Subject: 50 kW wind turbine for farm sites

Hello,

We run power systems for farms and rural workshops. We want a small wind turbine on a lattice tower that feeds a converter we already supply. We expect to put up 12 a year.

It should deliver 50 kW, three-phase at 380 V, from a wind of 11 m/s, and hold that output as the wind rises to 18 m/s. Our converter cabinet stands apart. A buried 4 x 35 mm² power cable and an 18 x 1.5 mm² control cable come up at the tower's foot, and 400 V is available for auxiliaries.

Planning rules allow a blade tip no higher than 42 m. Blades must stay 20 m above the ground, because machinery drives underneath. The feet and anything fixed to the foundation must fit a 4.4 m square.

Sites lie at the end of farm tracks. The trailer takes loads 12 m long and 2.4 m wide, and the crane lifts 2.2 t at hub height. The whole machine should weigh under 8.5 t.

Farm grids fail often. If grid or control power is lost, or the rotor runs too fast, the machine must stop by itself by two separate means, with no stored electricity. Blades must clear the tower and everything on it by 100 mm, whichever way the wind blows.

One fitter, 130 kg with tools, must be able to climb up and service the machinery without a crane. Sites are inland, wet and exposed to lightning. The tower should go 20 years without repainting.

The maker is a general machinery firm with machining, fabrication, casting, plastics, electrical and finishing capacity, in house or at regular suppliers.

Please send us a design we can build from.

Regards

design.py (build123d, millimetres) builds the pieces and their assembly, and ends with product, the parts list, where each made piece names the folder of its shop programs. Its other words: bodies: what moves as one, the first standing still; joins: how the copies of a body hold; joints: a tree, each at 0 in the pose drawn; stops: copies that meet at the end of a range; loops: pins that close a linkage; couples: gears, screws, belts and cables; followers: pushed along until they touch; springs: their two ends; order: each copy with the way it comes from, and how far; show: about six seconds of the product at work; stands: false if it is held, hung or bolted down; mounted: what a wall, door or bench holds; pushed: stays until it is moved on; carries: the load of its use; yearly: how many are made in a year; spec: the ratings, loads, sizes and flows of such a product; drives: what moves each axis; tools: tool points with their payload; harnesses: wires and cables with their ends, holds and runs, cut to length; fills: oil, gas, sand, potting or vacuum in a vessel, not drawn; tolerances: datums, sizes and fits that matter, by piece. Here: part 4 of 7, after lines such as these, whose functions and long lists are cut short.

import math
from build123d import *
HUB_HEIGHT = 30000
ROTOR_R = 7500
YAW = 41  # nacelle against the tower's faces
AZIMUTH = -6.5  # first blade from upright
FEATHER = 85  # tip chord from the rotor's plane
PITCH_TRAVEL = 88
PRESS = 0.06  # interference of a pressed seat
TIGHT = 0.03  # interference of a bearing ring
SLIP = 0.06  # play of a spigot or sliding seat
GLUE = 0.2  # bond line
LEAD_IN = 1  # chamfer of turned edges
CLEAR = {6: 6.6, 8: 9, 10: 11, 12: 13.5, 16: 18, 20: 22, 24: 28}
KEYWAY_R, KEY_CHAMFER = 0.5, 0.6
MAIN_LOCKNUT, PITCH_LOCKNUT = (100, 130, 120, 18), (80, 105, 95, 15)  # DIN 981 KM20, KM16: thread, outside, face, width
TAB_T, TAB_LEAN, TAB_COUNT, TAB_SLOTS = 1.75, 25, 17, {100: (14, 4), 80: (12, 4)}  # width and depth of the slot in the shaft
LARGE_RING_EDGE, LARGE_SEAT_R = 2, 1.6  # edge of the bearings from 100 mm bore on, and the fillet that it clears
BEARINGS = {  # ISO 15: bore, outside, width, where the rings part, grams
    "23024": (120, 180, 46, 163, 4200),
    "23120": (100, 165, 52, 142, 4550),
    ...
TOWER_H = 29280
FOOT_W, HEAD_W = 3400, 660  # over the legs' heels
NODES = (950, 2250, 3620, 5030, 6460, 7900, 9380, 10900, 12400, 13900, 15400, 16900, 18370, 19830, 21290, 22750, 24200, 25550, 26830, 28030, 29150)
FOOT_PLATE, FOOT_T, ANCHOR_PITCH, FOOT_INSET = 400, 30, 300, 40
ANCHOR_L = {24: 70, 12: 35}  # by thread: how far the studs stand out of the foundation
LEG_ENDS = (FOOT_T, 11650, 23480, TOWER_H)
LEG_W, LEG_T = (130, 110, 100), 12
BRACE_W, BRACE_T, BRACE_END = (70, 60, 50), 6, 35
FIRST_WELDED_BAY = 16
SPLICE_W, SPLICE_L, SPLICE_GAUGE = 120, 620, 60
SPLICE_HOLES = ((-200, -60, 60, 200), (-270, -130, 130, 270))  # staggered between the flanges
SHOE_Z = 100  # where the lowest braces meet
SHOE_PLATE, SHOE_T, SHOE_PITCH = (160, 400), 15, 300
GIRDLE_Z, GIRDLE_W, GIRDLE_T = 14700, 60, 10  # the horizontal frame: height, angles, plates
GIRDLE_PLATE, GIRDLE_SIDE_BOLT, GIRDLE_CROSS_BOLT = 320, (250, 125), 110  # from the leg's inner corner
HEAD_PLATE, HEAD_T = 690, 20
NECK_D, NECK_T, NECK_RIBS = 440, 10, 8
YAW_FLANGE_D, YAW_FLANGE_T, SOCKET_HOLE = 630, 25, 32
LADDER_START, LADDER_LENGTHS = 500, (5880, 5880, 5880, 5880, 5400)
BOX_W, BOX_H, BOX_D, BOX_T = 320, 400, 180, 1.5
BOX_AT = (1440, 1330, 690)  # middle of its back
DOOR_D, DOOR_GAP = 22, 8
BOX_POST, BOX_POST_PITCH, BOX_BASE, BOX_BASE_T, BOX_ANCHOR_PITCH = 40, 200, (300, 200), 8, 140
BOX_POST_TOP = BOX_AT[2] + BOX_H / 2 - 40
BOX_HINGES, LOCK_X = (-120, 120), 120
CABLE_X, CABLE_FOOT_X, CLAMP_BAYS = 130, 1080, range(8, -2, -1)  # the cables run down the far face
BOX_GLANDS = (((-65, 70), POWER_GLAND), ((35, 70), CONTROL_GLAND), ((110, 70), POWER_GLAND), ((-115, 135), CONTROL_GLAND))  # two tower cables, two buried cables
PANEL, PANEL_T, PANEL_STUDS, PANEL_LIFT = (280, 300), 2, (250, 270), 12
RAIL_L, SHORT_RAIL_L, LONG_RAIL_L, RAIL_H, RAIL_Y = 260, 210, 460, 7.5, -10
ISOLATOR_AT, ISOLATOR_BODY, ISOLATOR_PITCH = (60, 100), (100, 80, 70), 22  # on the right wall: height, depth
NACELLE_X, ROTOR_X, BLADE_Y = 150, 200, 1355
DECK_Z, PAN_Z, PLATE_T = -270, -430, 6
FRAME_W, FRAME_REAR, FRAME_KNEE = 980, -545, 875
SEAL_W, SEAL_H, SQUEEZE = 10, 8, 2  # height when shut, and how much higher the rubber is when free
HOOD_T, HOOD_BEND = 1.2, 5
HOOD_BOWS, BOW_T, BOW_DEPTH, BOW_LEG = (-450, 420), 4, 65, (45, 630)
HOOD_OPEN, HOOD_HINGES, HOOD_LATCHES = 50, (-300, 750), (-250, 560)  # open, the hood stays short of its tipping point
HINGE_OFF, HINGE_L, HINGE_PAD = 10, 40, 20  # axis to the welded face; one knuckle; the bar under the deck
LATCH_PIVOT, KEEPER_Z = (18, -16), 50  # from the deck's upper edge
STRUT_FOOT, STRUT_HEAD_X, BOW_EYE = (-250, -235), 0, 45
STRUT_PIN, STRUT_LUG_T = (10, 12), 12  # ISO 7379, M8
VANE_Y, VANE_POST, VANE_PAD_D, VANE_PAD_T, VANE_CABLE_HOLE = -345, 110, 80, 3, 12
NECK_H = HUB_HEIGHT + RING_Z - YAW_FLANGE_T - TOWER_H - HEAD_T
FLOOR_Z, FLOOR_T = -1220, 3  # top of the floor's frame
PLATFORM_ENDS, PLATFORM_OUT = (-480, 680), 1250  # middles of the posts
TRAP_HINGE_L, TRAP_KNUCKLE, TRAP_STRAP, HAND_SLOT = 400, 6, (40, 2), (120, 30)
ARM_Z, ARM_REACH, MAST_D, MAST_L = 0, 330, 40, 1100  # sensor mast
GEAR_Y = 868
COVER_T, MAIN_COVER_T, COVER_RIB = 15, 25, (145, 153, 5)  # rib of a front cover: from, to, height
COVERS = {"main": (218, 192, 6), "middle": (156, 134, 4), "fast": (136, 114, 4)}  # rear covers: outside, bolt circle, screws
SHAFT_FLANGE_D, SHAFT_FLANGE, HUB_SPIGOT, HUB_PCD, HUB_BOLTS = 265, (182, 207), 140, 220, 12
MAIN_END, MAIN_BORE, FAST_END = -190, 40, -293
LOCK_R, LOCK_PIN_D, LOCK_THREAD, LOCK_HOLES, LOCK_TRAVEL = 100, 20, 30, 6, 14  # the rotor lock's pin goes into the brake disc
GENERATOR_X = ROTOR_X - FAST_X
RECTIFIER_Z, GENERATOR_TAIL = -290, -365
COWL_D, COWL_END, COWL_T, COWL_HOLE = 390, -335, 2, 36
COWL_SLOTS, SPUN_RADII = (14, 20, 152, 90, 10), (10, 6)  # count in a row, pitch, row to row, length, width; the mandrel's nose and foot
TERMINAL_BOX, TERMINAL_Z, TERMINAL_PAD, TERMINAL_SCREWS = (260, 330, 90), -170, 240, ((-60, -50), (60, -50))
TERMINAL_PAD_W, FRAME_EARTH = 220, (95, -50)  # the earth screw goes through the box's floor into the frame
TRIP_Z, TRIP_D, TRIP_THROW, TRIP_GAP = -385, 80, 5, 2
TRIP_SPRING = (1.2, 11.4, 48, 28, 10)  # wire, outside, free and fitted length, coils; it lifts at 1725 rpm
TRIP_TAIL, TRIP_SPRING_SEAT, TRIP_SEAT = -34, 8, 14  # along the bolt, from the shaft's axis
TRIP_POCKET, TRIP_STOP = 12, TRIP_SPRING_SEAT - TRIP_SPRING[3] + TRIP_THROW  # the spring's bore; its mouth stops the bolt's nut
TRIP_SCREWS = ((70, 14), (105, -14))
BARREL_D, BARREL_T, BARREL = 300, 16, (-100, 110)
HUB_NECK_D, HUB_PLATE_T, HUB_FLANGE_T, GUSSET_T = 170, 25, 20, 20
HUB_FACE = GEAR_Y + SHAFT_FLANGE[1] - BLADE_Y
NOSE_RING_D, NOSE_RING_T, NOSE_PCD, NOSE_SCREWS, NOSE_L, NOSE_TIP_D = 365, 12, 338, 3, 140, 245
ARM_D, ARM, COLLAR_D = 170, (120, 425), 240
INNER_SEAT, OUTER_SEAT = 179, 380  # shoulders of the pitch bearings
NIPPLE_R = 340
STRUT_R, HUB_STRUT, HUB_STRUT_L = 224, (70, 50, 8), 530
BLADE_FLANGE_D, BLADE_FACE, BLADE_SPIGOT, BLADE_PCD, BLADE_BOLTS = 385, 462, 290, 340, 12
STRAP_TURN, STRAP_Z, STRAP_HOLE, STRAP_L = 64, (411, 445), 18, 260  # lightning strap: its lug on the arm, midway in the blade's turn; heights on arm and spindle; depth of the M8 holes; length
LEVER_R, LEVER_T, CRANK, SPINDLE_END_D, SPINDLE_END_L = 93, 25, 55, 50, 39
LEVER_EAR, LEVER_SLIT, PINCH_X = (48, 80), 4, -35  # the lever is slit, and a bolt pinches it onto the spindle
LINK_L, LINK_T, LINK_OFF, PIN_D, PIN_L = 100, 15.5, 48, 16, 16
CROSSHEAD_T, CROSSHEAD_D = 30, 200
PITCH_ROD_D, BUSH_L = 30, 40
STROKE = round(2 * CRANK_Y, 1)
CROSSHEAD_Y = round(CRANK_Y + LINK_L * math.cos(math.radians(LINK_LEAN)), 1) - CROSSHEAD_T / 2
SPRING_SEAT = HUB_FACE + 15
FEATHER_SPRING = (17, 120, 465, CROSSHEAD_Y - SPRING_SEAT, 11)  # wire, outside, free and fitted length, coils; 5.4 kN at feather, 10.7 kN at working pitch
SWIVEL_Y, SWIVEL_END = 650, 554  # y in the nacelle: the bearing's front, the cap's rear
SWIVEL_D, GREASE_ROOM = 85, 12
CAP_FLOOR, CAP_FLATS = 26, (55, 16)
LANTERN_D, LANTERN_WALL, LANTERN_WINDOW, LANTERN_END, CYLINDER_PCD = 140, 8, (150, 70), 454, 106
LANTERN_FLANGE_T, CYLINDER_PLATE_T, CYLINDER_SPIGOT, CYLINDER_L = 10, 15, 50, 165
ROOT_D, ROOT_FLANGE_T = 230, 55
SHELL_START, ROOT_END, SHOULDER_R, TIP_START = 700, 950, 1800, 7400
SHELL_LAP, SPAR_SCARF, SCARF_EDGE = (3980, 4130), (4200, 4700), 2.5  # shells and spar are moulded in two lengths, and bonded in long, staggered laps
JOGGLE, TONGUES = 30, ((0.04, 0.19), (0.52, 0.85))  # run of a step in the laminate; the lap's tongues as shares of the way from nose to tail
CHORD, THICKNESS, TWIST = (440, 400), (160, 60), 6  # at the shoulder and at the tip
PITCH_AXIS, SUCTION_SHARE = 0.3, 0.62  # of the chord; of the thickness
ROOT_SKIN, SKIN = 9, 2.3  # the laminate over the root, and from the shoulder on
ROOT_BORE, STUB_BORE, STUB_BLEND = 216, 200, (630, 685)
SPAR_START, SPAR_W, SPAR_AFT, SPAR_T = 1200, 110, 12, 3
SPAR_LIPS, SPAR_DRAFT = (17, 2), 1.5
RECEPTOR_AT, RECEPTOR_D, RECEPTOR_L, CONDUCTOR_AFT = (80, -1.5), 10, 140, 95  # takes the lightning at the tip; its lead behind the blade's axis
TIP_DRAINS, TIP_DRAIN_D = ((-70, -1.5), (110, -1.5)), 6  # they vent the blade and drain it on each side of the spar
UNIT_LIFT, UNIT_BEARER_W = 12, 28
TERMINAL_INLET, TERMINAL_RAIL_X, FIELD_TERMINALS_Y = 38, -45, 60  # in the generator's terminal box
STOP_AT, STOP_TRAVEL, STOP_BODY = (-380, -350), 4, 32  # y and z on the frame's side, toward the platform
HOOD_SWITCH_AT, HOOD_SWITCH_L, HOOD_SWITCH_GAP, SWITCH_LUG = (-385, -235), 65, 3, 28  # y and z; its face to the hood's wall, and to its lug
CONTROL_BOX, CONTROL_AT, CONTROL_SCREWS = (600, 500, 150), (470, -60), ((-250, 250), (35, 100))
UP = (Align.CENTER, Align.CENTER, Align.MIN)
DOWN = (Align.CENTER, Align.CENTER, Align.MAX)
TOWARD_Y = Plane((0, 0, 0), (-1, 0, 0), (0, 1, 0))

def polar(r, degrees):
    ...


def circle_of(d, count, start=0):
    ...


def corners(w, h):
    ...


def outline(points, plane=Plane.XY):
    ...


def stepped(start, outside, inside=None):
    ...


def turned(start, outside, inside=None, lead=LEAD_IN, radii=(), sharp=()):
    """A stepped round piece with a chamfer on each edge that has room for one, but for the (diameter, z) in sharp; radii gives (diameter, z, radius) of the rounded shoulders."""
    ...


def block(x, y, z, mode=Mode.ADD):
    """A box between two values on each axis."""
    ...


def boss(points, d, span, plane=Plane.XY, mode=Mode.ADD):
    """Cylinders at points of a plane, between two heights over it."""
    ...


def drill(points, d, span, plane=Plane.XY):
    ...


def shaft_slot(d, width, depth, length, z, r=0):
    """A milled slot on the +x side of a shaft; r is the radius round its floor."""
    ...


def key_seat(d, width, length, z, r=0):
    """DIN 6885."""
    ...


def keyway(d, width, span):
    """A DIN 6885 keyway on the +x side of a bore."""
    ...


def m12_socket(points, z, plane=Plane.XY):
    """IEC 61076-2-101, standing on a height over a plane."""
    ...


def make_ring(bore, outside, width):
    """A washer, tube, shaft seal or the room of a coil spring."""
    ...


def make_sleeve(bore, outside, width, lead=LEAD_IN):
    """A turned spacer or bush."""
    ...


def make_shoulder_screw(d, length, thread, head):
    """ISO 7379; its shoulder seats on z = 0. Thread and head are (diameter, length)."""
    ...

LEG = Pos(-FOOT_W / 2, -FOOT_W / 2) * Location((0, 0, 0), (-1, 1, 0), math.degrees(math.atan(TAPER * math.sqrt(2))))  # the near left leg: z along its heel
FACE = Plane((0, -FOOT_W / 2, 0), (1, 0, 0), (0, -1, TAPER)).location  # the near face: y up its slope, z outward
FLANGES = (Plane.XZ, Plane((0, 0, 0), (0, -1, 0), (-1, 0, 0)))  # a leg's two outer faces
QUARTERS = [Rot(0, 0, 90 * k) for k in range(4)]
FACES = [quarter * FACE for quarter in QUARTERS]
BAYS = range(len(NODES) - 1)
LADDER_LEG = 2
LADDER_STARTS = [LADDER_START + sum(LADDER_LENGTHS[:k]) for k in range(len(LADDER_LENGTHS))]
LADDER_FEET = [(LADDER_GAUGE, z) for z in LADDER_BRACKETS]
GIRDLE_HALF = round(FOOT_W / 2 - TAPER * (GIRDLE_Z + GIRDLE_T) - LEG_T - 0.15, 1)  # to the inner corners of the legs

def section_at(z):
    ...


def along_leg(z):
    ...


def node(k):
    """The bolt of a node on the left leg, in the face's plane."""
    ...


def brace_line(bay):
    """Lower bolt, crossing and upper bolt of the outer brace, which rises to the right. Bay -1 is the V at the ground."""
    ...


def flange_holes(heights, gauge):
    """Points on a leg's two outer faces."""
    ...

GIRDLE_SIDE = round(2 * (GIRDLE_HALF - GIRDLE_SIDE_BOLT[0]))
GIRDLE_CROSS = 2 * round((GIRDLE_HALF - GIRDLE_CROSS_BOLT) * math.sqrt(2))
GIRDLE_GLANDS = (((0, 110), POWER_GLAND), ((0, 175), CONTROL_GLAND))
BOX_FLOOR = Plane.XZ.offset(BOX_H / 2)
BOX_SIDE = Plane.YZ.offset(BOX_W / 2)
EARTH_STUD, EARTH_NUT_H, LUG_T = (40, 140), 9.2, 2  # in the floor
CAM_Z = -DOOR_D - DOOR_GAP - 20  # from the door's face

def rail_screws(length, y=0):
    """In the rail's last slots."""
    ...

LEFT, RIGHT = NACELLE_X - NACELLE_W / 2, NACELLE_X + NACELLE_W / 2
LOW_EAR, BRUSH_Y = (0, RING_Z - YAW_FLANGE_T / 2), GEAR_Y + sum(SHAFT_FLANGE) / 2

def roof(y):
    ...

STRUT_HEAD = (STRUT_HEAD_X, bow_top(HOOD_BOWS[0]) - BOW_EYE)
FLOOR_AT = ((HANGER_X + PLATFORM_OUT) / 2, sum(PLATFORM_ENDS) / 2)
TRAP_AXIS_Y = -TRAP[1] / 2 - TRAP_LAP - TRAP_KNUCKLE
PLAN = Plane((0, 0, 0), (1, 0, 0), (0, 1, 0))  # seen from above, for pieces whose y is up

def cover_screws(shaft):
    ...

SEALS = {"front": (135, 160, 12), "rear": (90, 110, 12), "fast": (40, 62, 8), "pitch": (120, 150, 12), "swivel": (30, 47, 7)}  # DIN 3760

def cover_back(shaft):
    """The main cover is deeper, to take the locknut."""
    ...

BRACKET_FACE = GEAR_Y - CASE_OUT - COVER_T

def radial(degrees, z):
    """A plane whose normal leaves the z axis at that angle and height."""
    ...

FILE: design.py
# ---------------------------------------------------------------- overspeed trip: a bolt, heavier at its head, flies out against a spring
def make_trip_carrier():
    across = Plane.YZ.shift_origin((0, 0, TRIP_Z))
    with BuildPart() as carrier:
        turned(TRIP_Z - 18, [(TRIP_D, GENERATOR_TAIL + 22)], [(0, GENERATOR_TAIL), (30, GENERATOR_TAIL + 22)])
        drill([(0, 0)], 20, (TRIP_SEAT, TRIP_D), across)
        drill([(0, 0)], 8.5, (0, TRIP_SEAT), across)
        drill([(0, 0)], TRIP_POCKET, (-TRIP_D, TRIP_SPRING_SEAT), across)
        drill([(0, 0)], 20, (-TRIP_D, TRIP_STOP), across)
    return carrier.part


def make_trip_bolt():
    with BuildPart() as bolt:
        revolve(stepped(TRIP_TAIL, [(8, TRIP_SEAT), (20 - SLIP, TRIP_D / 2)]), Axis.Z)
        chamfer(bolt.edges().sort_by(Axis.Z)[0], LEAD_IN)
        fillet(bolt.edges().sort_by(Axis.Z)[-1], 7)
    return bolt.part


def make_trip_spring():
    wire, outside, _, fitted, _ = TRIP_SPRING
    return make_ring(outside - 2 * wire, outside, fitted)


def make_trip_valve():
    """Latching dump valve on the cowl's end."""
    with BuildPart() as valve:
        block((55, 120), (-24, 24), (TRIP_Z - 18, COWL_END))
        drill([(0, TRIP_Z)], 12.1, (55, 92 + TRIP_THROW - TRIP_GAP), Plane.YZ)
        drill(TRIP_SCREWS, 6, (COWL_END - 14, COWL_END))
    return valve.part


def make_trip_plunger():
    with BuildPart() as plunger:
        revolve(stepped(TRIP_D / 2 + TRIP_GAP, [(12, 92)]), Axis.Z)
        fillet(plunger.edges().sort_by(Axis.Z)[0], 4)
    return plunger.part


# ================================================================ hub: rings and tubes about z upwind with y up; arms, gussets and spindles with z along the blade and y upwind
THIRDS = (0, 120, 240)
NECK_START = HUB_FACE + HUB_FLANGE_T
NECK_END = BARREL[0] - HUB_PLATE_T
CRANK_ANGLE = 180 - PITCH_TRAVEL / 2
PINCH = Plane((PINCH_X, -LEVER_EAR[1] / 2, LEVER_T / 2), (1, 0, 0), (0, -1, 0))  # under the pinch bolt's head
LINK_R = LEVER_R - (PIN_L + LINK_T) / 2  # the links' inner faces
CROSSHEAD_FLAT, CROSSHEAD_BORE = LEVER_R - PIN_L, 24.5
PITCH_WASHER_R = INNER_SEAT - BEARINGS["32016"][2] - TAB_T
SPINDLE_THREAD = (LEVER_R + SPINDLE_END_L, PITCH_WASHER_R + TAB_T)
SPINDLE_KEY, SPINDLE_TAB_SLOT = (SPINDLE_END_D, 14, 36, LEVER_R + SPINDLE_END_L / 2), (PITCH_LOCKNUT[0], *TAB_SLOTS[PITCH_LOCKNUT[0]], 32, SPINDLE_THREAD[0] + 8)
SPINDLE_FLANGE = ARM[1] + 3
SPINDLE_BOLTS = circle_of(BLADE_PCD, BLADE_BOLTS, -FEATHER - CRANK_ANGLE)
ARM_STRAP, SPINDLE_STRAP = radial(STRAP_TURN, STRAP_Z[0]), radial(STRAP_TURN - PITCH_TRAVEL / 2 - CRANK_ANGLE, STRAP_Z[1])  # between two of the blade's bolts
SWIVEL_SEAT = SWIVEL_Y - BEARINGS["31305 DF"][2]
SWIVEL_THREAD = (SWIVEL_SEAT - 24, SWIVEL_SEAT - 7)  # M68 x 2
ROD_SHOULDER = BLADE_Y + CROSSHEAD_Y
SWIVEL_NIPPLE = radial(90, SWIVEL_Y + GREASE_ROOM / 2).offset(SWIVEL_D / 2)
ROD_THREADS = ((SWIVEL_SEAT - 31, SWIVEL_SEAT - 3), (ROD_SHOULDER + CROSSHEAD_T - 8, ROD_SHOULDER + CROSSHEAD_T + 102))  # M24; the long thread draws the spring up


def make_hub_barrel():
    with BuildPart() as barrel:
        revolve(stepped(BARREL[0], [(BARREL_D, BARREL[1])], [(BARREL_D - 2 * BARREL_T, BARREL[1])]), Axis.Z)
        for turn in THIRDS:
            drill([(0, 0)], ARM_D + 0.2, (0, BARREL_D), radial(90 + turn, 0))
    return barrel.part


def make_hub_plate():
    return make_ring(HUB_SPIGOT, BARREL_D, HUB_PLATE_T)


def make_hub_neck():
    return make_ring(HUB_SPIGOT, HUB_NECK_D, NECK_END - NECK_START)


def make_hub_flange():
    with BuildPart() as flange:
        add(make_ring(HUB_SPIGOT, SHAFT_FLANGE_D, HUB_FLANGE_T))
        drill(circle_of(HUB_PCD, HUB_BOLTS, 180 / HUB_BOLTS), CLEAR[16], (0, HUB_FLANGE_T))
    return flange.part


NOSE_POINTS = circle_of(NOSE_PCD, NOSE_SCREWS, 30)


def make_nose_ring():
    with BuildPart() as ring:
        add(make_ring(BARREL_D - 2 * BARREL_T, NOSE_RING_D, NOSE_RING_T))
        drill(NOSE_POINTS, 8, (0, NOSE_RING_T))
    return ring.part


def make_hub_arm():
    """Seats for bearings 32016 and 32020, back to back; the mouth is wider, for the locknut's socket."""
    with BuildPart() as arm:
        turned(ARM[0], [(ARM_D, ARM[1] - 25), (COLLAR_D, ARM[1])], [(145, INNER_SEAT - BEARINGS["32016"][2]), (125 - TIGHT, INNER_SEAT), (114, INNER_SEAT + 15), (140, OUTER_SEAT), (150 - TIGHT, ARM[1])], radii=[(ARM_D, ARM[1] - 25, 6)])
        drill([(0, NIPPLE_R)], 8, (0, ARM_D), TOWARD_Y)
        drill([(0, 0)], 8, (COLLAR_D / 2 - STRAP_HOLE, COLLAR_D / 2), ARM_STRAP)
    return arm.part


def make_hub_gusset():
    neck, barrel, arm, top = HUB_NECK_D / 2, BARREL_D / 2, -ARM_D / 2, ARM[1] - 38
    with BuildPart() as gusset:
        points = [(NECK_START, neck + 10), (NECK_START + 10, neck), (NECK_END - 10, neck), (NECK_END, neck + 10), (NECK_END, barrel + 12), (arm, barrel + 12), (arm, top), (arm - 20, top), (NECK_START, neck + 42)]
        extrude(outline(points, Plane.YZ), GUSSET_T / 2, both=True)
    return gusset.part


def make_hub_strut():
    """A box tube from arm to arm, along x, notched to fit them."""
    wide, deep, wall = HUB_STRUT
    with BuildPart() as strut:
        with BuildSketch(Plane.YZ):
            RectangleRounded(wide, deep, 2 * wall)
            RectangleRounded(wide - 2 * wall, deep - 2 * wall, wall, mode=Mode.SUBTRACT)
        extrude(amount=HUB_STRUT_L / 2, both=True)
        with Locations(*[Pos(0, 0, -STRUT_R) * Rot(0, turn, 0) for turn in (-60, 60)]):
            Cylinder(ARM_D / 2 + 0.1, ARM[1], align=UP, mode=Mode.SUBTRACT)
    return strut.part


def make_nose_cap():
    r, tip, t, (nose, foot) = BARREL_D / 2, NOSE_TIP_D / 2, COWL_T, SPUN_RADII
    with BuildPart() as cap:
        with BuildSketch(Plane.XZ) as wall:
            Polygon((r - t, 0), (NOSE_RING_D / 2, 0), (NOSE_RING_D / 2, t), (r - 0.4, t), (tip, NOSE_L), (0, NOSE_L), (0, NOSE_L - t), (tip - t + 0.4, NOSE_L - t), align=None)
            for x, y, radius in ((r - t, 0, foot), (r, t, foot - t), (tip, NOSE_L, nose + t), (tip - t, NOSE_L - t, nose)):
                fillet(wall.vertices().sort_by_distance((x, y, 0))[0], radius)
        revolve(axis=Axis.Z)
        drill(NOSE_POINTS, CLEAR[8], (0, t))
    return cap.part


# ---------------------------------------------------------------- pitch gear
def make_blade_spindle():
    shoulder = OUTER_SEAT + BEARINGS["32020"][2]
    steps = [(SPINDLE_END_D - SLIP, SPINDLE_THREAD[0]), (80, SPINDLE_THREAD[1]), (77, SPINDLE_THREAD[1] + 4), (80 + TIGHT, INNER_SEAT + 5), (88, OUTER_SEAT - 5), (100 + TIGHT, shoulder), (120, SPINDLE_FLANGE),
             (BLADE_FLANGE_D, BLADE_FACE), (BLADE_SPIGOT - 4 * SLIP, BLADE_FACE + 4)]
    with BuildPart() as spindle:
        turned(LEVER_R, steps, [(0, BLADE_FACE - 4), (BLADE_SPIGOT - 20, BLADE_FACE + 4)], radii=[(88, OUTER_SEAT - 5, 4), (100 + TIGHT, shoulder, LARGE_SEAT_R), (120, SPINDLE_FLANGE, 2.5)])
        drill(SPINDLE_BOLTS, 16, (SPINDLE_FLANGE, BLADE_FACE))
        drill([(0, 0)], 8, (BLADE_FLANGE_D / 2 - STRAP_HOLE, BLADE_FLANGE_D / 2), SPINDLE_STRAP)
        key_seat(*SPINDLE_KEY, KEYWAY_R)
        shaft_slot(*SPINDLE_TAB_SLOT, KEYWAY_R)
    return spindle.part


def lever_outline():
    hub, eye = LEVER_EAR[1] / 2, 14
    with BuildSketch(mode=Mode.PRIVATE) as sketch:
        Circle(hub)
        with Locations((CRANK, 0)):
            Circle(eye)
        flank = math.degrees(math.acos((hub - eye) / CRANK))
        (x0, y0), (x1, y1) = polar(hub, flank), polar(eye, flank)
        Polygon((x0, -y0), (CRANK + x1, -y1), (CRANK + x1, y1), (x0, y0), align=None)
        Rectangle(*LEVER_EAR, align=(Align.MAX, Align.CENTER))
    return sketch.sketch


def make_pitch_lever():
    with BuildPart() as lever:
        extrude(lever_outline(), LEVER_T)
        block((-LEVER_EAR[0], 0), (-LEVER_SLIT / 2, LEVER_SLIT / 2), (0, LEVER_T), Mode.SUBTRACT)
        Hole(SPINDLE_END_D / 2)
        keyway(*SPINDLE_KEY[:2], (0, LEVER_T))
        drill([(CRANK, 0)], 12, (0, LEVER_T))
        drill([(0, 0)], 12, (-LEVER_EAR[1], 0), PINCH)
        drill([(0, 0)], CLEAR[12], (-LEVER_EAR[1] / 2, 0), PINCH)
    return lever.part


def make_pitch_link():
    with BuildPart() as link:
        with BuildSketch():
            with Locations((LINK_L / 2, 0)):
                SlotCenterToCenter(LINK_L, 30)
        extrude(amount=LINK_T)
        drill([(0, 0), (LINK_L, 0)], PIN_D, (0, LINK_T))
    return link.part


def make_link_pin():
    return make_shoulder_screw(PIN_D, PIN_L, (12, 18), (24, 11))


def make_crosshead():
    with BuildPart() as head:
        with BuildSketch():
            RegularPolygon(CROSSHEAD_FLAT, 3, major_radius=False, rotation=30)
            Circle(CROSSHEAD_D / 2, mode=Mode.INTERSECT)
        extrude(amount=CROSSHEAD_T)
        Hole(CROSSHEAD_BORE / 2)
        for turn in THIRDS:
            drill([(0, LINK_OFF)], 12, (CROSSHEAD_FLAT - 24, CROSSHEAD_FLAT), radial(90 + turn, CROSSHEAD_T / 2))
    return head.part


def make_pitch_rod():
    """z is the nacelle's y."""
    with BuildPart() as rod:
        turned(ROD_THREADS[0][0], [(24, ROD_THREADS[0][1]), (19.6, SWIVEL_SEAT + 1), (25 + TIGHT, SWIVEL_Y), (PITCH_ROD_D - SLIP, ROD_SHOULDER), (24, ROD_THREADS[1][1])], lead=0.5)
    return rod.part


GUIDE_L = CROSSHEAD_Y - STROKE - SPRING_SEAT


def make_spring_guide():
    """Seat and mandrel of the spring; its end stops the crosshead at working pitch."""
    with BuildPart() as guide:
        turned(-40, [(MAIN_BORE + PRESS / 2, -10), (130, 0), (80, GUIDE_L)], [(32, GUIDE_L - BUSH_L), (MAIN_BORE, GUIDE_L)], sharp=[(32, -40)])
    return guide.part


def make_rod_bush():
    return make_sleeve(PITCH_ROD_D + PRESS, MAIN_BORE + PRESS, BUSH_L)  # the bore closes as it is pressed in


def make_feather_spring():
    wire, outside, _, fitted, _ = FEATHER_SPRING
    return make_ring(outside - 2 * wire, outside, fitted)


def make_swivel_housing():
    """The nipple feeds the room between the bearing and the lip seal."""
    _, seal, width = SEALS["swivel"]
    room = SWIVEL_Y + GREASE_ROOM
    inside = [(68, SWIVEL_THREAD[1]), (69, SWIVEL_SEAT - 2), (62 - TIGHT, SWIVEL_Y), (52, room), (seal, room + width)]
    with BuildPart() as housing:
        turned(SWIVEL_THREAD[0], [(SWIVEL_D, room + width)], inside, 0.5)
        drill([(0, 0)], 8, (-SWIVEL_D / 2, 0), SWIVEL_NIPPLE)
    return housing.part


def make_swivel_cap():
    with BuildPart() as cap:
        turned(SWIVEL_END, [(68, SWIVEL_SEAT - 4), (61, SWIVEL_SEAT)], [(20, SWIVEL_END + CAP_FLOOR), (52, SWIVEL_SEAT)], sharp=[(20, SWIVEL_END + CAP_FLOOR)])
        for side in (-1, 1):
            block((side * CAP_FLATS[0] / 2, side * 40), (-30, 30), (SWIVEL_END, SWIVEL_END + CAP_FLATS[1]), Mode.SUBTRACT)
    return cap.part


LANTERN_FACE = GEAR_Y + cover_back("main")


def make_lantern():
    """Carries the pitch cylinder on the gearbox; the swivel is reached through its windows."""
    span = LANTERN_END + CYLINDER_PLATE_T, LANTERN_FACE - LANTERN_FLANGE_T
    with BuildPart() as lantern:
        boss([(0, 0)], LANTERN_D, span)
        drill([(0, 0)], LANTERN_D - 2 * LANTERN_WALL, span)
        with BuildSketch(PLAN):
            with Locations((0, -sum(span) / 2)):
                SlotOverall(*LANTERN_WINDOW, rotation=90)
        extrude(amount=LANTERN_D / 2, both=True, mode=Mode.SUBTRACT)
    return lantern.part


def make_lantern_flange():
    with BuildPart() as flange:
        add(make_ring(LANTERN_D - 4 * LANTERN_WALL, COVERS["main"][0], LANTERN_FLANGE_T))
        drill(cover_screws("main"), CLEAR[10], (0, LANTERN_FLANGE_T))
    return flange.part


def make_cylinder_plate():
    with BuildPart() as plate:
        add(make_ring(CYLINDER_SPIGOT, LANTERN_D + 2 * LANTERN_WALL, CYLINDER_PLATE_T))
        drill(circle_of(CYLINDER_PCD, 4, 45), 10, (0, CYLINDER_PLATE_T))
    return plate.part


def make_pitch_cylinder():
    """63/28 x 80 with a front flange, whose face is z = 0, and the stroke sensor's socket in its rear end."""
    with BuildPart() as cylinder:
        revolve(stepped(-CYLINDER_L, [(78, -16), (130, 0), (CYLINDER_SPIGOT - SLIP, 5)], [(0, -145), (63, -35), (28.1, 5)]), Axis.Z)
        boss([(0, 30), (0, 150)], 24, (35, 48), PLAN)
        m12_socket([(0, 0)], CYLINDER_L, -Plane.XY)
        drill(circle_of(CYLINDER_PCD, 4, 45), CLEAR[10], (-16, 0))
    return cylinder.part


def make_pitch_piston():
    shoulder = SWIVEL_END - LANTERN_END
    with BuildPart() as piston:
        revolve(stepped(-65, [(62.9, -35), (28, shoulder), (20, shoulder + 24)]), Axis.Z)
    return piston.part


# ================================================================ blade
CHORD_STEPS = [(1 - math.cos(k * math.pi / 14)) / 2 for k in range(15)]


def make_blade_root():
    """Flange and stub; the shells are bonded over its thin end."""
    top, stub, bore = BLADE_FACE + ROOT_FLANGE_T, ROOT_D / 2 - ROOT_SKIN - GLUE, ROOT_BORE / 2
    section = [(BLADE_SPIGOT / 2, BLADE_FACE), (BLADE_FLANGE_D / 2, BLADE_FACE), (BLADE_FLANGE_D / 2, top), (ROOT_D / 2, top), (ROOT_D / 2, SHELL_START - GLUE), (stub, SHELL_START - GLUE),
               (stub, ROOT_END - 5), (STUB_BORE / 2, ROOT_END - 5), (STUB_BORE / 2, STUB_BLEND[1]), (bore, STUB_BLEND[0]), (bore, top - 10), (BLADE_SPIGOT / 2, BLADE_FACE + 25)]
    with BuildPart() as root:
        with BuildSketch(Plane.XZ) as wall:
            Polygon(*section, align=None)
            fillet(wall.vertices().sort_by_distance((ROOT_D / 2, top, 0))[0], 12)
        revolve(axis=Axis.Z)
        drill(circle_of(BLADE_PCD, BLADE_BOLTS), CLEAR[16], (BLADE_FACE, top))
    return root.part


def skin(r):
    """The laminate's thickness: plies drop off from the root to the shoulder."""
    return ROOT_SKIN + (SKIN - ROOT_SKIN) * min(max((r - ROOT_END) / (SHOULDER_R - ROOT_END), 0), 1)


def skin_point(r, side, depth, s):
    """A point at the share s of the chord, depth under the suction (side -1) or pressure (side 1) face. The round root blends into a four-digit aerofoil."""
    f = min(max((r - ROOT_END) / (SHOULDER_R - ROOT_END), 0), 1)
    blend = f * f * (3 - 2 * f)
    out = min(max((r - SHOULDER_R) / (TIP_START - SHOULDER_R), 0), 1)
    cap = math.sqrt(1 - 0.75 * (max(r - TIP_START, 0) / (ROTOR_R - TIP_START)) ** 2)

    def mix(root, foil):
        return root + (foil - root) * blend

    chord = mix(ROOT_D, CHORD[0] + (CHORD[1] - CHORD[0]) * out)
    thickness = mix(ROOT_D, THICKNESS[1] + (THICKNESS[0] - THICKNESS[1]) * (1 - out))
    round_form = 2 * math.sqrt(s * (1 - s))
    foil_form = 10 * (0.2969 * math.sqrt(s) - 0.126 * s - 0.3516 * s**2 + 0.2843 * s**3 - 0.1036 * s**4)
    height = thickness * mix(0.5, SUCTION_SHARE if side < 0 else 1 - SUCTION_SHARE) - depth
    x = depth - mix(0.5, PITCH_AXIS) * chord + (chord - depth * mix(2, 6)) * (0.5 + (s - 0.5) * cap)
    y = side * max(height * cap**2 * mix(round_form, 0.82 * foil_form + 0.18 * round_form), GLUE / 2)
    return Vector(x, y, r).rotate(Axis.Z, -TWIST * (1 - out))


def skin_curve(r, side, depth):
    return Edge.make_spline([skin_point(r, side, depth, s) for s in CHORD_STEPS], parameters=list(range(len(CHORD_STEPS))))


def between(a, b):
    return Face(Wire([a, Edge.make_line(a @ 1, b @ 1), b, Edge.make_line(b @ 0, a @ 0)]))


def blade_loft(section, start, end):
    """Lofts the round part, the shoulder and the aerofoil in turn, as far as they lie between start and end."""
    for a, b, steps in ((SHELL_START, ROOT_END, 1), (ROOT_END, SHOULDER_R, 6), (SHOULDER_R, TIP_START, 3)):
        a, b = max(a, start), min(b, end)
        if a < b:
            loft([section(a + (b - a) * k / steps) for k in range(steps + 1)])


def make_shell(side, outer):
    """The inner length steps inward into two tongues, one each side of the spar, and the outer length is bonded over them."""
    joint, end = SHELL_LAP

    def layer(r, depths, shares=(0, 1)):
        return between(*(skin_curve(r, side, depth).trim(*shares) for depth in depths))

    with BuildPart() as shell:
        blade_loft(lambda r: between(skin_curve(r, side, 0), skin_curve(r, side, skin(r))), *((joint + GLUE, TIP_START) if outer else (SHELL_START, joint)))
        for shares in () if outer else TONGUES:
            blade_loft(lambda r: layer(r, (skin(r) / 2, 2 * skin(r) + 2 * GLUE), shares), joint - JOGGLE, joint)
            blade_loft(lambda r: layer(r, (skin(r) + GLUE, 2 * skin(r) + GLUE), shares), joint, end)
    return shell.part


def inner_chord(r):
    """The inside of the nose, and the way from there to the inside of the tail."""
    nose, tail = (skin_point(r, 1, skin(r) + GLUE, s) for s in (0, 1))
    return nose, tail - nose


def inside_shell(r, side, aft):
    """A point on the bond line inside a shell, so far aft of the blade's axis."""
    nose, chord = inner_chord(r)
    return skin_point(r, side, skin(r) + GLUE, (math.hypot(nose.X, nose.Y) + aft) / chord.length)

def spar_lip(r):
    return SPAR_LIPS[0] + (SPAR_LIPS[1] - SPAR_LIPS[0]) * (r - SPAR_START) / (TIP_START - SPAR_START)


def spar_flange(r, side, lip, web):
    """Five points from web to lip: on the face that follows the shell, or on a drafted one that lies so far inside at the lip and at the web."""
    along, steps = inner_chord(r)[1].normalized(), [k / 4 for k in range(5)]
    back = [inside_shell(r, side, SPAR_AFT + SPAR_W * (k - 0.5)) for k in steps]
    inward = along.cross(Vector(0, 0, side))
    return [back[-1] + inward * lip + (inward * math.tan(math.radians(SPAR_DRAFT)) - along) * (SPAR_W - web) * (1 - k) for k in steps] if lip else back


def spar_section(r, outside=(0, 0), inside=None):
    """A channel, open toward the tail; each of its faces is given by its depth at the lip and at the web."""
    edges, web = [], []
    for side in (-1, 1):
        back, face = (Edge.make_spline(spar_flange(r, side, *depths), parameters=list(range(5))) for depths in (outside, inside or (spar_lip(r), SPAR_T)))
        edges += [back, Edge.make_line(back @ 1, face @ 1), face]
        web.append((back @ 0, face @ 0))
    return Face(Wire(edges + [Edge.make_line(a, b) for a, b in zip(*web)]))


def make_spar(outer):
    """The inner length nests in the outer one: the flanges are scarfed, and the webs lap."""
    (start, end), both_webs = SPAR_SCARF, 2 * SPAR_T + GLUE

    def parting(r):
        return SCARF_EDGE + (spar_lip(end) - 2 * SCARF_EDGE - GLUE) * (r - start) / (end - start)

    with BuildPart() as spar:
        if outer:
            blade_loft(spar_section, end, TIP_START)
            blade_loft(lambda r: spar_section(r, inside=(parting(r), SPAR_T)), start, end)
        else:
            blade_loft(spar_section, SPAR_START, start - JOGGLE)
            blade_loft(lambda r: spar_section(r, inside=(spar_lip(r), both_webs)), start - JOGGLE, start)
            blade_loft(lambda r: spar_section(r, (parting(r) + GLUE, SPAR_T + GLUE), (spar_lip(r), both_webs)), start, end)
    return spar.part


def tip_section(r):
    points = [skin_point(r, -1, 0, s) for s in CHORD_STEPS[:0:-1]] + [skin_point(r, 1, 0, s) for s in CHORD_STEPS]
    return Face(Wire([Edge.make_spline(points[1:-1], parameters=list(range(len(points) - 2))), Edge.make_line(points[-2], points[1])]))


def make_blade_tip():
    with BuildPart() as tip:
        loft([tip_section(TIP_START + (ROTOR_R - TIP_START) * k / 4) for k in range(5)])
        drill([RECEPTOR_AT], RECEPTOR_D + GLUE, (TIP_START, ROTOR_R))
        drill(TIP_DRAINS, TIP_DRAIN_D, (TIP_START, ROTOR_R))
    return tip.part


def make_receptor():
    with BuildPart() as receptor:
        Cylinder(RECEPTOR_D / 2, RECEPTOR_L, align=DOWN)
    return receptor.part


# ================================================================ where each copy goes, in the order of assembly
PLACES, BODIES, JOINS, ORDER = {}, {"tower": []}, [], []
X, Y, Z = Vector(1, 0, 0), Vector(0, 1, 0), Vector(0, 0, 1)
FLIP = Rot(180, 0, 0)
AXIAL = TOWARD_Y.location  # z upwind, y up
NACELLE = Pos(0, 0, HUB_HEIGHT) * Rot(0, 0, YAW)
GEARBOX = NACELLE * Pos(ROTOR_X, GEAR_Y) * AXIAL
MAIN_AXIS = NACELLE * Pos(ROTOR_X, 0) * AXIAL
FAST_AXIS = NACELLE * Pos(GENERATOR_X, 0) * AXIAL
ROTOR = NACELLE * Pos(ROTOR_X, BLADE_Y) * Rot(0, AZIMUTH, 0)
HUB = ROTOR * AXIAL
ARMS = [ROTOR * Rot(0, turn, 0) for turn in THIRDS]
FOOT_BOX = Plane(BOX_AT, (1, 0, 0), (0, -1, 0)).location
DOOR_HINGE = FOOT_BOX * Pos(-BOX_W / 2 - HINGE_OFF, 0, BOX_D + DOOR_GAP / 2) * Rot(90, 0, 0)
LOCK = FOOT_BOX * Pos(LOCK_X, 0, BOX_D + DOOR_GAP + DOOR_D)
ISOLATOR = FOOT_BOX * BOX_SIDE.location * Pos(*ISOLATOR_AT, -BOX_T)
EARTH_LUGS = FOOT_BOX * BOX_FLOOR.location * Pos(*EARTH_STUD, -BOX_T - EARTH_NUT_H) * FLIP
HOOD_HINGE = NACELLE * Pos(LEFT - HINGE_OFF, 0, DECK_Z + SEAL_H / 2) * Rot(90, 0, 0)
DOOR_PINS, HOOD_PINS = [DOOR_HINGE * Pos(0, 0, y) for y in BOX_HINGES], [HOOD_HINGE * Pos(0, 0, -y) for y in HOOD_HINGES]
LATCHES = [NACELLE * Pos(RIGHT + LATCH_PIVOT[0], y, DECK_Z + LATCH_PIVOT[1]) for y in HOOD_LATCHES]
STRUT = NACELLE * Plane((STRUT_FOOT[0], HOOD_BOWS[0] - (BOW_T + STRUT_PIN[1]) / 2, STRUT_FOOT[1]), (STRUT_HEAD[0] - STRUT_FOOT[0], 0, STRUT_HEAD[1] - STRUT_FOOT[1]), (0, -1, 0)).location
VANE = NACELLE * Pos(NACELLE_X, VANE_Y, roof(VANE_Y) + VANE_POST)
CUPS = NACELLE * Pos(PLATFORM_OUT + ARM_REACH, PLATFORM_ENDS[0], ARM_Z + MAST_L)
TRIP = FAST_AXIS * radial(0, TRIP_Z).location
ROTOR_LOCK = FAST_AXIS * Pos(0, LOCK_R, BRACKET_FACE + COVER_T)
YAW_BRUSH = NACELLE * Pos(-YAW_FLANGE_D / 2, *LOW_EAR) * Rot(0, -90, 0)
ROTOR_BRUSH = NACELLE * Pos(ROTOR_X, BRUSH_Y, -SHAFT_FLANGE_D / 2) * Rot(0, 180, 0)
TRAP_HINGE = NACELLE * Pos(FLOOR_AT[0], TRAP_AXIS_Y, FLOOR_Z + FLOOR_T + TRAP_KNUCKLE)
CABLE_PLATE = Pos(0, 0, GIRDLE_Z)
TERMINALS = NACELLE * Pos(GENERATOR_X, TERMINAL_Z, TERMINAL_PAD)
CONTROLS = NACELLE * Plane((*CONTROL_AT, DECK_Z + UNIT_LIFT + CONTROL_BOX[1] / 2), (0, 1, 0), (1, 0, 0)).location
FOOT_RAIL = FOOT_BOX * Pos(0, RAIL_Y, BOX_T + PANEL_LIFT + PANEL_T)
FOOT_POWER, FOOT_CONTROL = (FOOT_RAIL * Pos(x, 0, RAIL_H) for (x, _), _ in BOX_GLANDS[:2])
PANEL_FACE = CONTROLS * Pos(0, 0, BOX_T + PANEL_LIFT + PANEL_T)
STOP = NACELLE * Pos(NACELLE_X + FRAME_W / 2, *STOP_AT) * Rot(0, -90, 0)
HOOD_SWITCH = NACELLE * Plane((RIGHT - HOOD_T - HOOD_SWITCH_GAP, *HOOD_SWITCH_AT), (0, -1, 0), (-1, 0, 0)).location
GENERATOR_EARTH = TERMINALS * Pos(-FRAME_EARTH[0], FRAME_EARTH[1] - TERMINAL_Z, BOX_T)
GENERATOR_RAIL = TERMINALS * Pos(TERMINAL_RAIL_X, 0, BOX_T) * Rot(0, 0, 90)


def point(place, x=0, y=0, z=0):
    return [round(v, 3) for v in (place * Pos(x, y, z)).position]


def direction(place, way):
    return [round(v, 6) for v in (place * Pos(*way)).position - place.position]


def copy_at(piece, place, body):
    PLACES.setdefault(piece, []).append(place)
    name = f"{piece}-{len(PLACES[piece])}"
    BODIES.setdefault(body, []).append(name)
    return name


def join(kind, these, those):
    JOINS.extend([a, b, kind] for a in these for b in those)


class Bench:
    """The steps that build one group, or the whole turbine. Ways are given in each copy's own coordinates, from its place outward."""

    def __init__(self, name=None, body="tower"):
        self.name, self.body, self.steps = name, body, [] if name else ORDER

    def step(self, names, place, moves, **words):
        if len(moves) > 1:
            words["path"] = [direction(place, move) for move in moves]
        elif moves:
            words.update({"from": direction(place, moves[0].normalized()), "travel": round(moves[0].length)})
        self.steps.append({"put": names, **words})

    def fit(self, piece, places, *moves, body=None, **words):
        """One step for each copy."""
        names = []
        for place in places if isinstance(places, list) else [places]:
            names.append(copy_at(piece, place, body or self.body))
            self.step(names[-1:], place, moves, **words)
        return names

    def unit(self, parts, *moves):
        """The fixed and the moving part of a bought unit: (piece, place, body) for each."""
        names = [copy_at(*part) for part in parts]
        self.step(names, parts[0][1], moves)
        return names

    def take(self, group, place, *moves, **words):
        self.steps.append({"group": group.name, "steps": group.steps})
        self.step([f"@{group.name}"], place, moves, **words)

    def bolts(self, d, length, places, grip=None, body=None, way=(), nut_way=()):
        """With grip, each gets a locking nut that far under its head. The ways lead on from the end of the thread."""
        names = self.fit(f"Bolt M{d}x{length}", places, Z * (length + 2), *way, body=body)
        if grip:
            self.fit(f"Nut M{d}", [place * Pos(0, 0, -grip) * FLIP for place in places], Z * (length - grip + 2), *nut_way, body=body)
        return names

    def bearing(self, number, place, way, inner, outer):
        return self.unit([(f"Bearing {number} inner", place, inner), (f"Bearing {number} outer", place, outer)], way)

    def gland(self, thread, place, wall):
        """Through a wall, with its nut."""
        names = self.fit(f"Gland M{thread}", place, Z * 20)
        self.fit(f"Gland nut M{thread}", place * Pos(0, 0, -wall) * FLIP, Z * 16)
        return names


def on(place, points, z=0):
    return [place * Pos(x, y, z) for x, y in points]


SITE = Bench()
LEG_NAMES = ("Lower leg", "Middle leg", "Upper leg")
BRACE_GRIP = LEG_T + 2 * BRACE_T + 0.15  # a square leg stands 0.15 inside the faces at its toes


def leg_name(section, k):
    return LEG_NAMES[section] + " for ladder" * (k == LADDER_LEG)


def leg_place(section, k):
    return QUARTERS[k] * LEG * Pos(0, 0, along_leg(LEG_ENDS[section]))


def brace_name(bay):
    return f"Brace {bay + 1}" if bay >= 0 else "Ground brace"


def brace_lie(bay):
    low, _, top = brace_line(bay)
    return Pos(low) * Rot(0, 0, math.degrees(math.atan2((top - low).Y, (top - low).X)))


def inner_braces(bench, bay):
    """Each is passed in endwise through the next face, then drawn against its legs and lowered."""
    lie = brace_lie(bay)
    places = [face * Pos(0, 0, 2 * BRACE_T - BRACE_GRIP) * Rot(0, 180, 0) * lie for face in FACES]
    return bench.fit(brace_name(bay), places, (Y * 85).rotate(Axis.Z, -lie.orientation.Z), Z * round(-0.8 * node(bay + 1).X), X * 4000)


def outer_braces(bench, bay):
    """With the spacer and bolt where they cross the inner ones."""
    crossing = brace_line(bay)[1].Y
    if 0 <= bay < FIRST_WELDED_BAY:
        bench.fit("Brace spacer", [face * Pos(0, crossing, -LEG_T - 0.1) for face in FACES], Z * 100)
    braces = bench.fit(brace_name(bay), [face * brace_lie(bay) for face in FACES], Z * 100)
    if bay < FIRST_WELDED_BAY:
        bench.bolts(16, 50, [face * Pos(0, crossing, BRACE_T) for face in FACES], BRACE_GRIP)
    return braces


def anchor(d, places, plate):
    """Studs that stand out of the foundation, and their nuts."""
    SITE.fit(f"Anchor stud M{d}", [place * Pos(0, 0, ANCHOR_L[d]) for place in places], Z * (plate + 2))
    SITE.fit(f"Nut M{d}", [place * Pos(0, 0, plate) for place in places], Z * ANCHOR_L[d])


def bolt_node(bench, k):
    for side in (1, -1):
        bench.bolts(16, 50, [face * Pos(side * node(k).X, node(k).Y, BRACE_T) for face in FACES], BRACE_GRIP, nut_way=[Vector(side * 120, 300, 0)])


def splice(section):
    for k in range(4):
        place = leg_place(section, k) * Pos(-LEG_T, -LEG_T)
        SITE.fit("Splice angle", place, (X + Y) * -150)
        SITE.bolts(20, 55, [bolt for face, points in flange_holes(SPLICE_HOLES, SPLICE_GAUGE + LEG_T) for bolt in on(place * face.location, points)], 2 * LEG_T)


def erect_tower():
    for k, quarter in enumerate(QUARTERS):
        foot, leg = quarter * Pos(FOOT_INSET - FOOT_W / 2, FOOT_INSET - FOOT_W / 2), Bench(f"lower leg {k + 1}")
        join("weld", leg.fit("Foot plate", foot), leg.fit(leg_name(0, k), leg_place(0, k), Z * 100))
        SITE.take(leg, foot, Z * 500)
        base, shoe = quarter * Pos(0, LEG_T / 2 - FOOT_W / 2), Bench(f"shoe {k + 1}")
        join("weld", shoe.fit("Shoe plate", base), shoe.fit("Shoe lug", quarter * FACE * Pos(0, SHOE_Z, -LEG_T - 0.1), Y * 100))
        SITE.take(shoe, base, Z * 500)
        anchor(24, on(foot, corners(ANCHOR_PITCH, ANCHOR_PITCH)), FOOT_T)
        anchor(24, on(base, circle_of(SHOE_PITCH, 2, 90)), SHOE_T)
    for bay in range(-1, FIRST_WELDED_BAY):
        sections = section_at(NODES[max(bay, 0)]), section_at(NODES[bay + 1])
        if sections == (0, 1):
            add_middle_legs()
            splice(1)
        inner_braces(SITE, bay)
        if sections == (1, 2):
            add_top_section()
            splice(2)
        outer_braces(SITE, bay)
        if bay >= 0:
            bolt_node(SITE, bay)
    bolt_node(SITE, FIRST_WELDED_BAY)
    add_girdle()
    add_cable_clamps()
    for start, length in zip(LADDER_STARTS, LADDER_LENGTHS):
        place = QUARTERS[LADDER_LEG] * LEG * Pos(0, 0, start)
        SITE.fit("Ladder" if length == LADDER_LENGTHS[0] else "Top ladder", place, Y * -300)
        SITE.bolts(16, 30, [bolt * FLIP for bolt in on(place * FLANGES[0].location, LADDER_FEET, -LEG_T)], way=[(X + Z) * 100])


def add_middle_legs():
    for k, quarter in enumerate(QUARTERS):
        leg = Bench(f"middle leg {k + 1}")
        join("weld", leg.fit(leg_name(1, k), leg_place(1, k)), leg.fit("Girdle plate", quarter * Pos(-GIRDLE_HALF, -GIRDLE_HALF, GIRDLE_Z), (X + Y) * 150))
        SITE.take(leg, leg_place(1, k), Z * 500)


def add_girdle():
    top = GIRDLE_Z + GIRDLE_T
    sides = [quarter * Pos(-GIRDLE_SIDE / 2, GIRDLE_SIDE_BOLT[1] - GIRDLE_HALF, top) for quarter in QUARTERS]
    SITE.fit("Girdle side", sides, Z * 100)
    SITE.bolts(16, 40, [side * Pos(x, 0, BRACE_T) for side in sides for x in (0, GIRDLE_SIDE)], BRACE_T + GIRDLE_T)
    under, over = (Pos(0, 0, z) * turn * Pos(-GIRDLE_CROSS / 2, 0) for z, turn in ((GIRDLE_Z, Rot(0, 0, 45) * FLIP), (top, Rot(0, 0, 135))))
    SITE.fit("Girdle cross", under, Z * 100)
    SITE.fit("Cable plate", CABLE_PLATE, Z * 100)
    SITE.fit("Girdle cross", over, Z * 100)
    SITE.bolts(16, 40, [cross * Pos(x, 0, BRACE_T) for cross in (under, over) for x in (0, GIRDLE_CROSS)], BRACE_T + GIRDLE_T)
    SITE.bolts(16, 50, [Pos(0, 0, top + BRACE_T)], 2 * BRACE_T + GIRDLE_T)
    for at, thread in GIRDLE_GLANDS:
        SITE.gland(thread, CABLE_PLATE * Pos(*at, GIRDLE_T), GIRDLE_T)


def add_cable_clamps():
    """On the edges of the far face's inner braces."""
    for bay in CLAMP_BAYS:
        brace, w = PLACES[brace_name(bay)][2], BRACE_W[section_at(NODES[bay + 1])]
        reach = ((CABLE_X if bay >= 0 else CABLE_FOOT_X) - brace.position.X) / direction(brace, X)[0]
        join("clamp", SITE.fit("Cable clamp", brace * Pos(reach, w / 2, w), Z * 50), [f"{brace_name(bay)}-3"])


def add_top_section():
    """Welded in a jig and galvanised whole."""
    top = Bench("top section")
    legs = [top.fit(leg_name(2, k), leg_place(2, k), Z * -100)[0] for k in range(4)]
    for bay in BAYS[FIRST_WELDED_BAY:]:
        for k, pair in enumerate(zip(inner_braces(top, bay), outer_braces(top, bay))):
            join("weld", pair, [legs[k], legs[(k + 1) % 4]])
    plate = top.fit("Head plate", Pos(0, 0, TOWER_H), Z * 100)
    join("weld", legs, plate)
    base = Pos(0, 0, TOWER_H + HEAD_T)
    neck = top.fit("Tower neck", base, Z * 100)
    ribs = top.fit("Neck rib", [base * Rot(0, 0, 360 * k / NECK_RIBS) * Pos(NECK_D / 2, 0) for k in range(NECK_RIBS)], Z * 200)
    flange = top.fit("Yaw flange", base * Pos(0, 0, NECK_H), Z * 100)
    join("weld", neck + ribs, plate + flange)
    join("weld", ribs, neck)
    SITE.take(top, base, Z * 500)


def fit_rail(bench, piece, length, place, strips):
    """The terminals slide on from the end, and their end clamps are screwed tight."""
    rail = Bench(f"rail of {bench.name}", bench.body)
    name = rail.fit(piece, place)
    for strip, seat in strips.items():
        join("clamp", rail.fit(strip, seat, X * (length + 20)), name)
    bench.take(rail, place, Z * 200)
    bench.fit("Sheet screw", on(place, rail_screws(length), 1), Z * 200)


def build_foot_box():
    bench, ground = Bench("foot box"), Pos(BOX_AT[0], BOX_AT[1] + BOX_POST / 2)
    base = bench.fit("Box base", ground)
    posts = bench.fit("Box post", on(ground, circle_of(BOX_POST_PITCH, 2), BOX_BASE_T), Z * 100)
    box = bench.fit("Foot box", FOOT_BOX, Z * 200)
    join("weld", posts, base + box)
    join("weld", bench.fit("Keeper", FOOT_BOX * Pos(BOX_W / 2 - BOX_T, 0, BOX_D - 10) * Rot(0, 0, 180), Z * 50), box)
    join("weld", bench.fit("Hinge pin half", DOOR_PINS, X * -50), box)
    join("weld", bench.fit("Panel stud", on(FOOT_BOX, corners(*PANEL_STUDS), BOX_T), Z * 200), box)
    panel = FOOT_BOX * Pos(0, 0, BOX_T + PANEL_LIFT)
    bench.fit("Box panel", panel, Z * 200)
    bench.bolts(6, 12, on(panel, corners(*PANEL_STUDS), PANEL_T))
    fit_rail(bench, "DIN rail", RAIL_L, FOOT_RAIL, {"Power terminals": FOOT_POWER, "Control terminals": FOOT_CONTROL})
    _, shaft = bench.unit([("Isolator", ISOLATOR, "tower"), ("Isolator shaft", ISOLATOR, "isolator handle")], Z * -60, Y * 200)
    bench.fit("Panel nut", ISOLATOR * Pos(0, 0, BOX_T), Z * 40)
    join("press", bench.fit("Isolator handle", ISOLATOR * Pos(0, 0, 10), Z * 40, body="isolator handle"), [shaft])
    floor = FOOT_BOX * BOX_FLOOR.location
    for at, thread in BOX_GLANDS:
        bench.gland(thread, floor * Pos(*at), BOX_T)
    bench.bolts(8, 35, [floor * Pos(*EARTH_STUD)], BOX_T)
    bench.fit("Nut M8", EARTH_LUGS * Pos(0, 0, 2 * LUG_T) * Rot(0, 0, 30), Z * 25)
    join("glue", bench.fit("Door gasket", FOOT_BOX * Pos(0, 0, BOX_D), Z * 50), box)
    leaf = Bench("door", "door")
    door = leaf.fit("Box door", FOOT_BOX * Pos(0, 0, BOX_D + DOOR_GAP + DOOR_D) * Rot(0, 180, 0))
    join("weld", leaf.fit("Hinge socket half", DOOR_PINS, X * -50), door)
    leaf.unit([("Lock housing", LOCK, "door"), ("Lock spindle", LOCK, "lock cam")], Z * 80)
    leaf.fit("Panel nut", LOCK * Pos(0, 0, -BOX_T) * FLIP, Z * 80)
    leaf.fit("Lock cam", LOCK * Pos(0, 0, CAM_Z), Z * -20, body="lock cam")
    leaf.bolts(6, 12, [LOCK * Pos(0, 0, CAM_Z - 4) * FLIP], body="lock cam")
    bench.take(leaf, FOOT_BOX, Y * -30, Z * 100)
    bench.fit("Hinge pin", DOOR_PINS, Z * 55)
    for post, top in zip(posts, on(ground, circle_of(BOX_POST_PITCH, 2), BOX_POST_TOP)):
        join("press", bench.fit("Post plug", top, Z * 60), [post])
    SITE.take(bench, ground, Y * -500)
    anchor(12, on(ground, circle_of(BOX_ANCHOR_PITCH, 2, 90)), BOX_BASE_T)
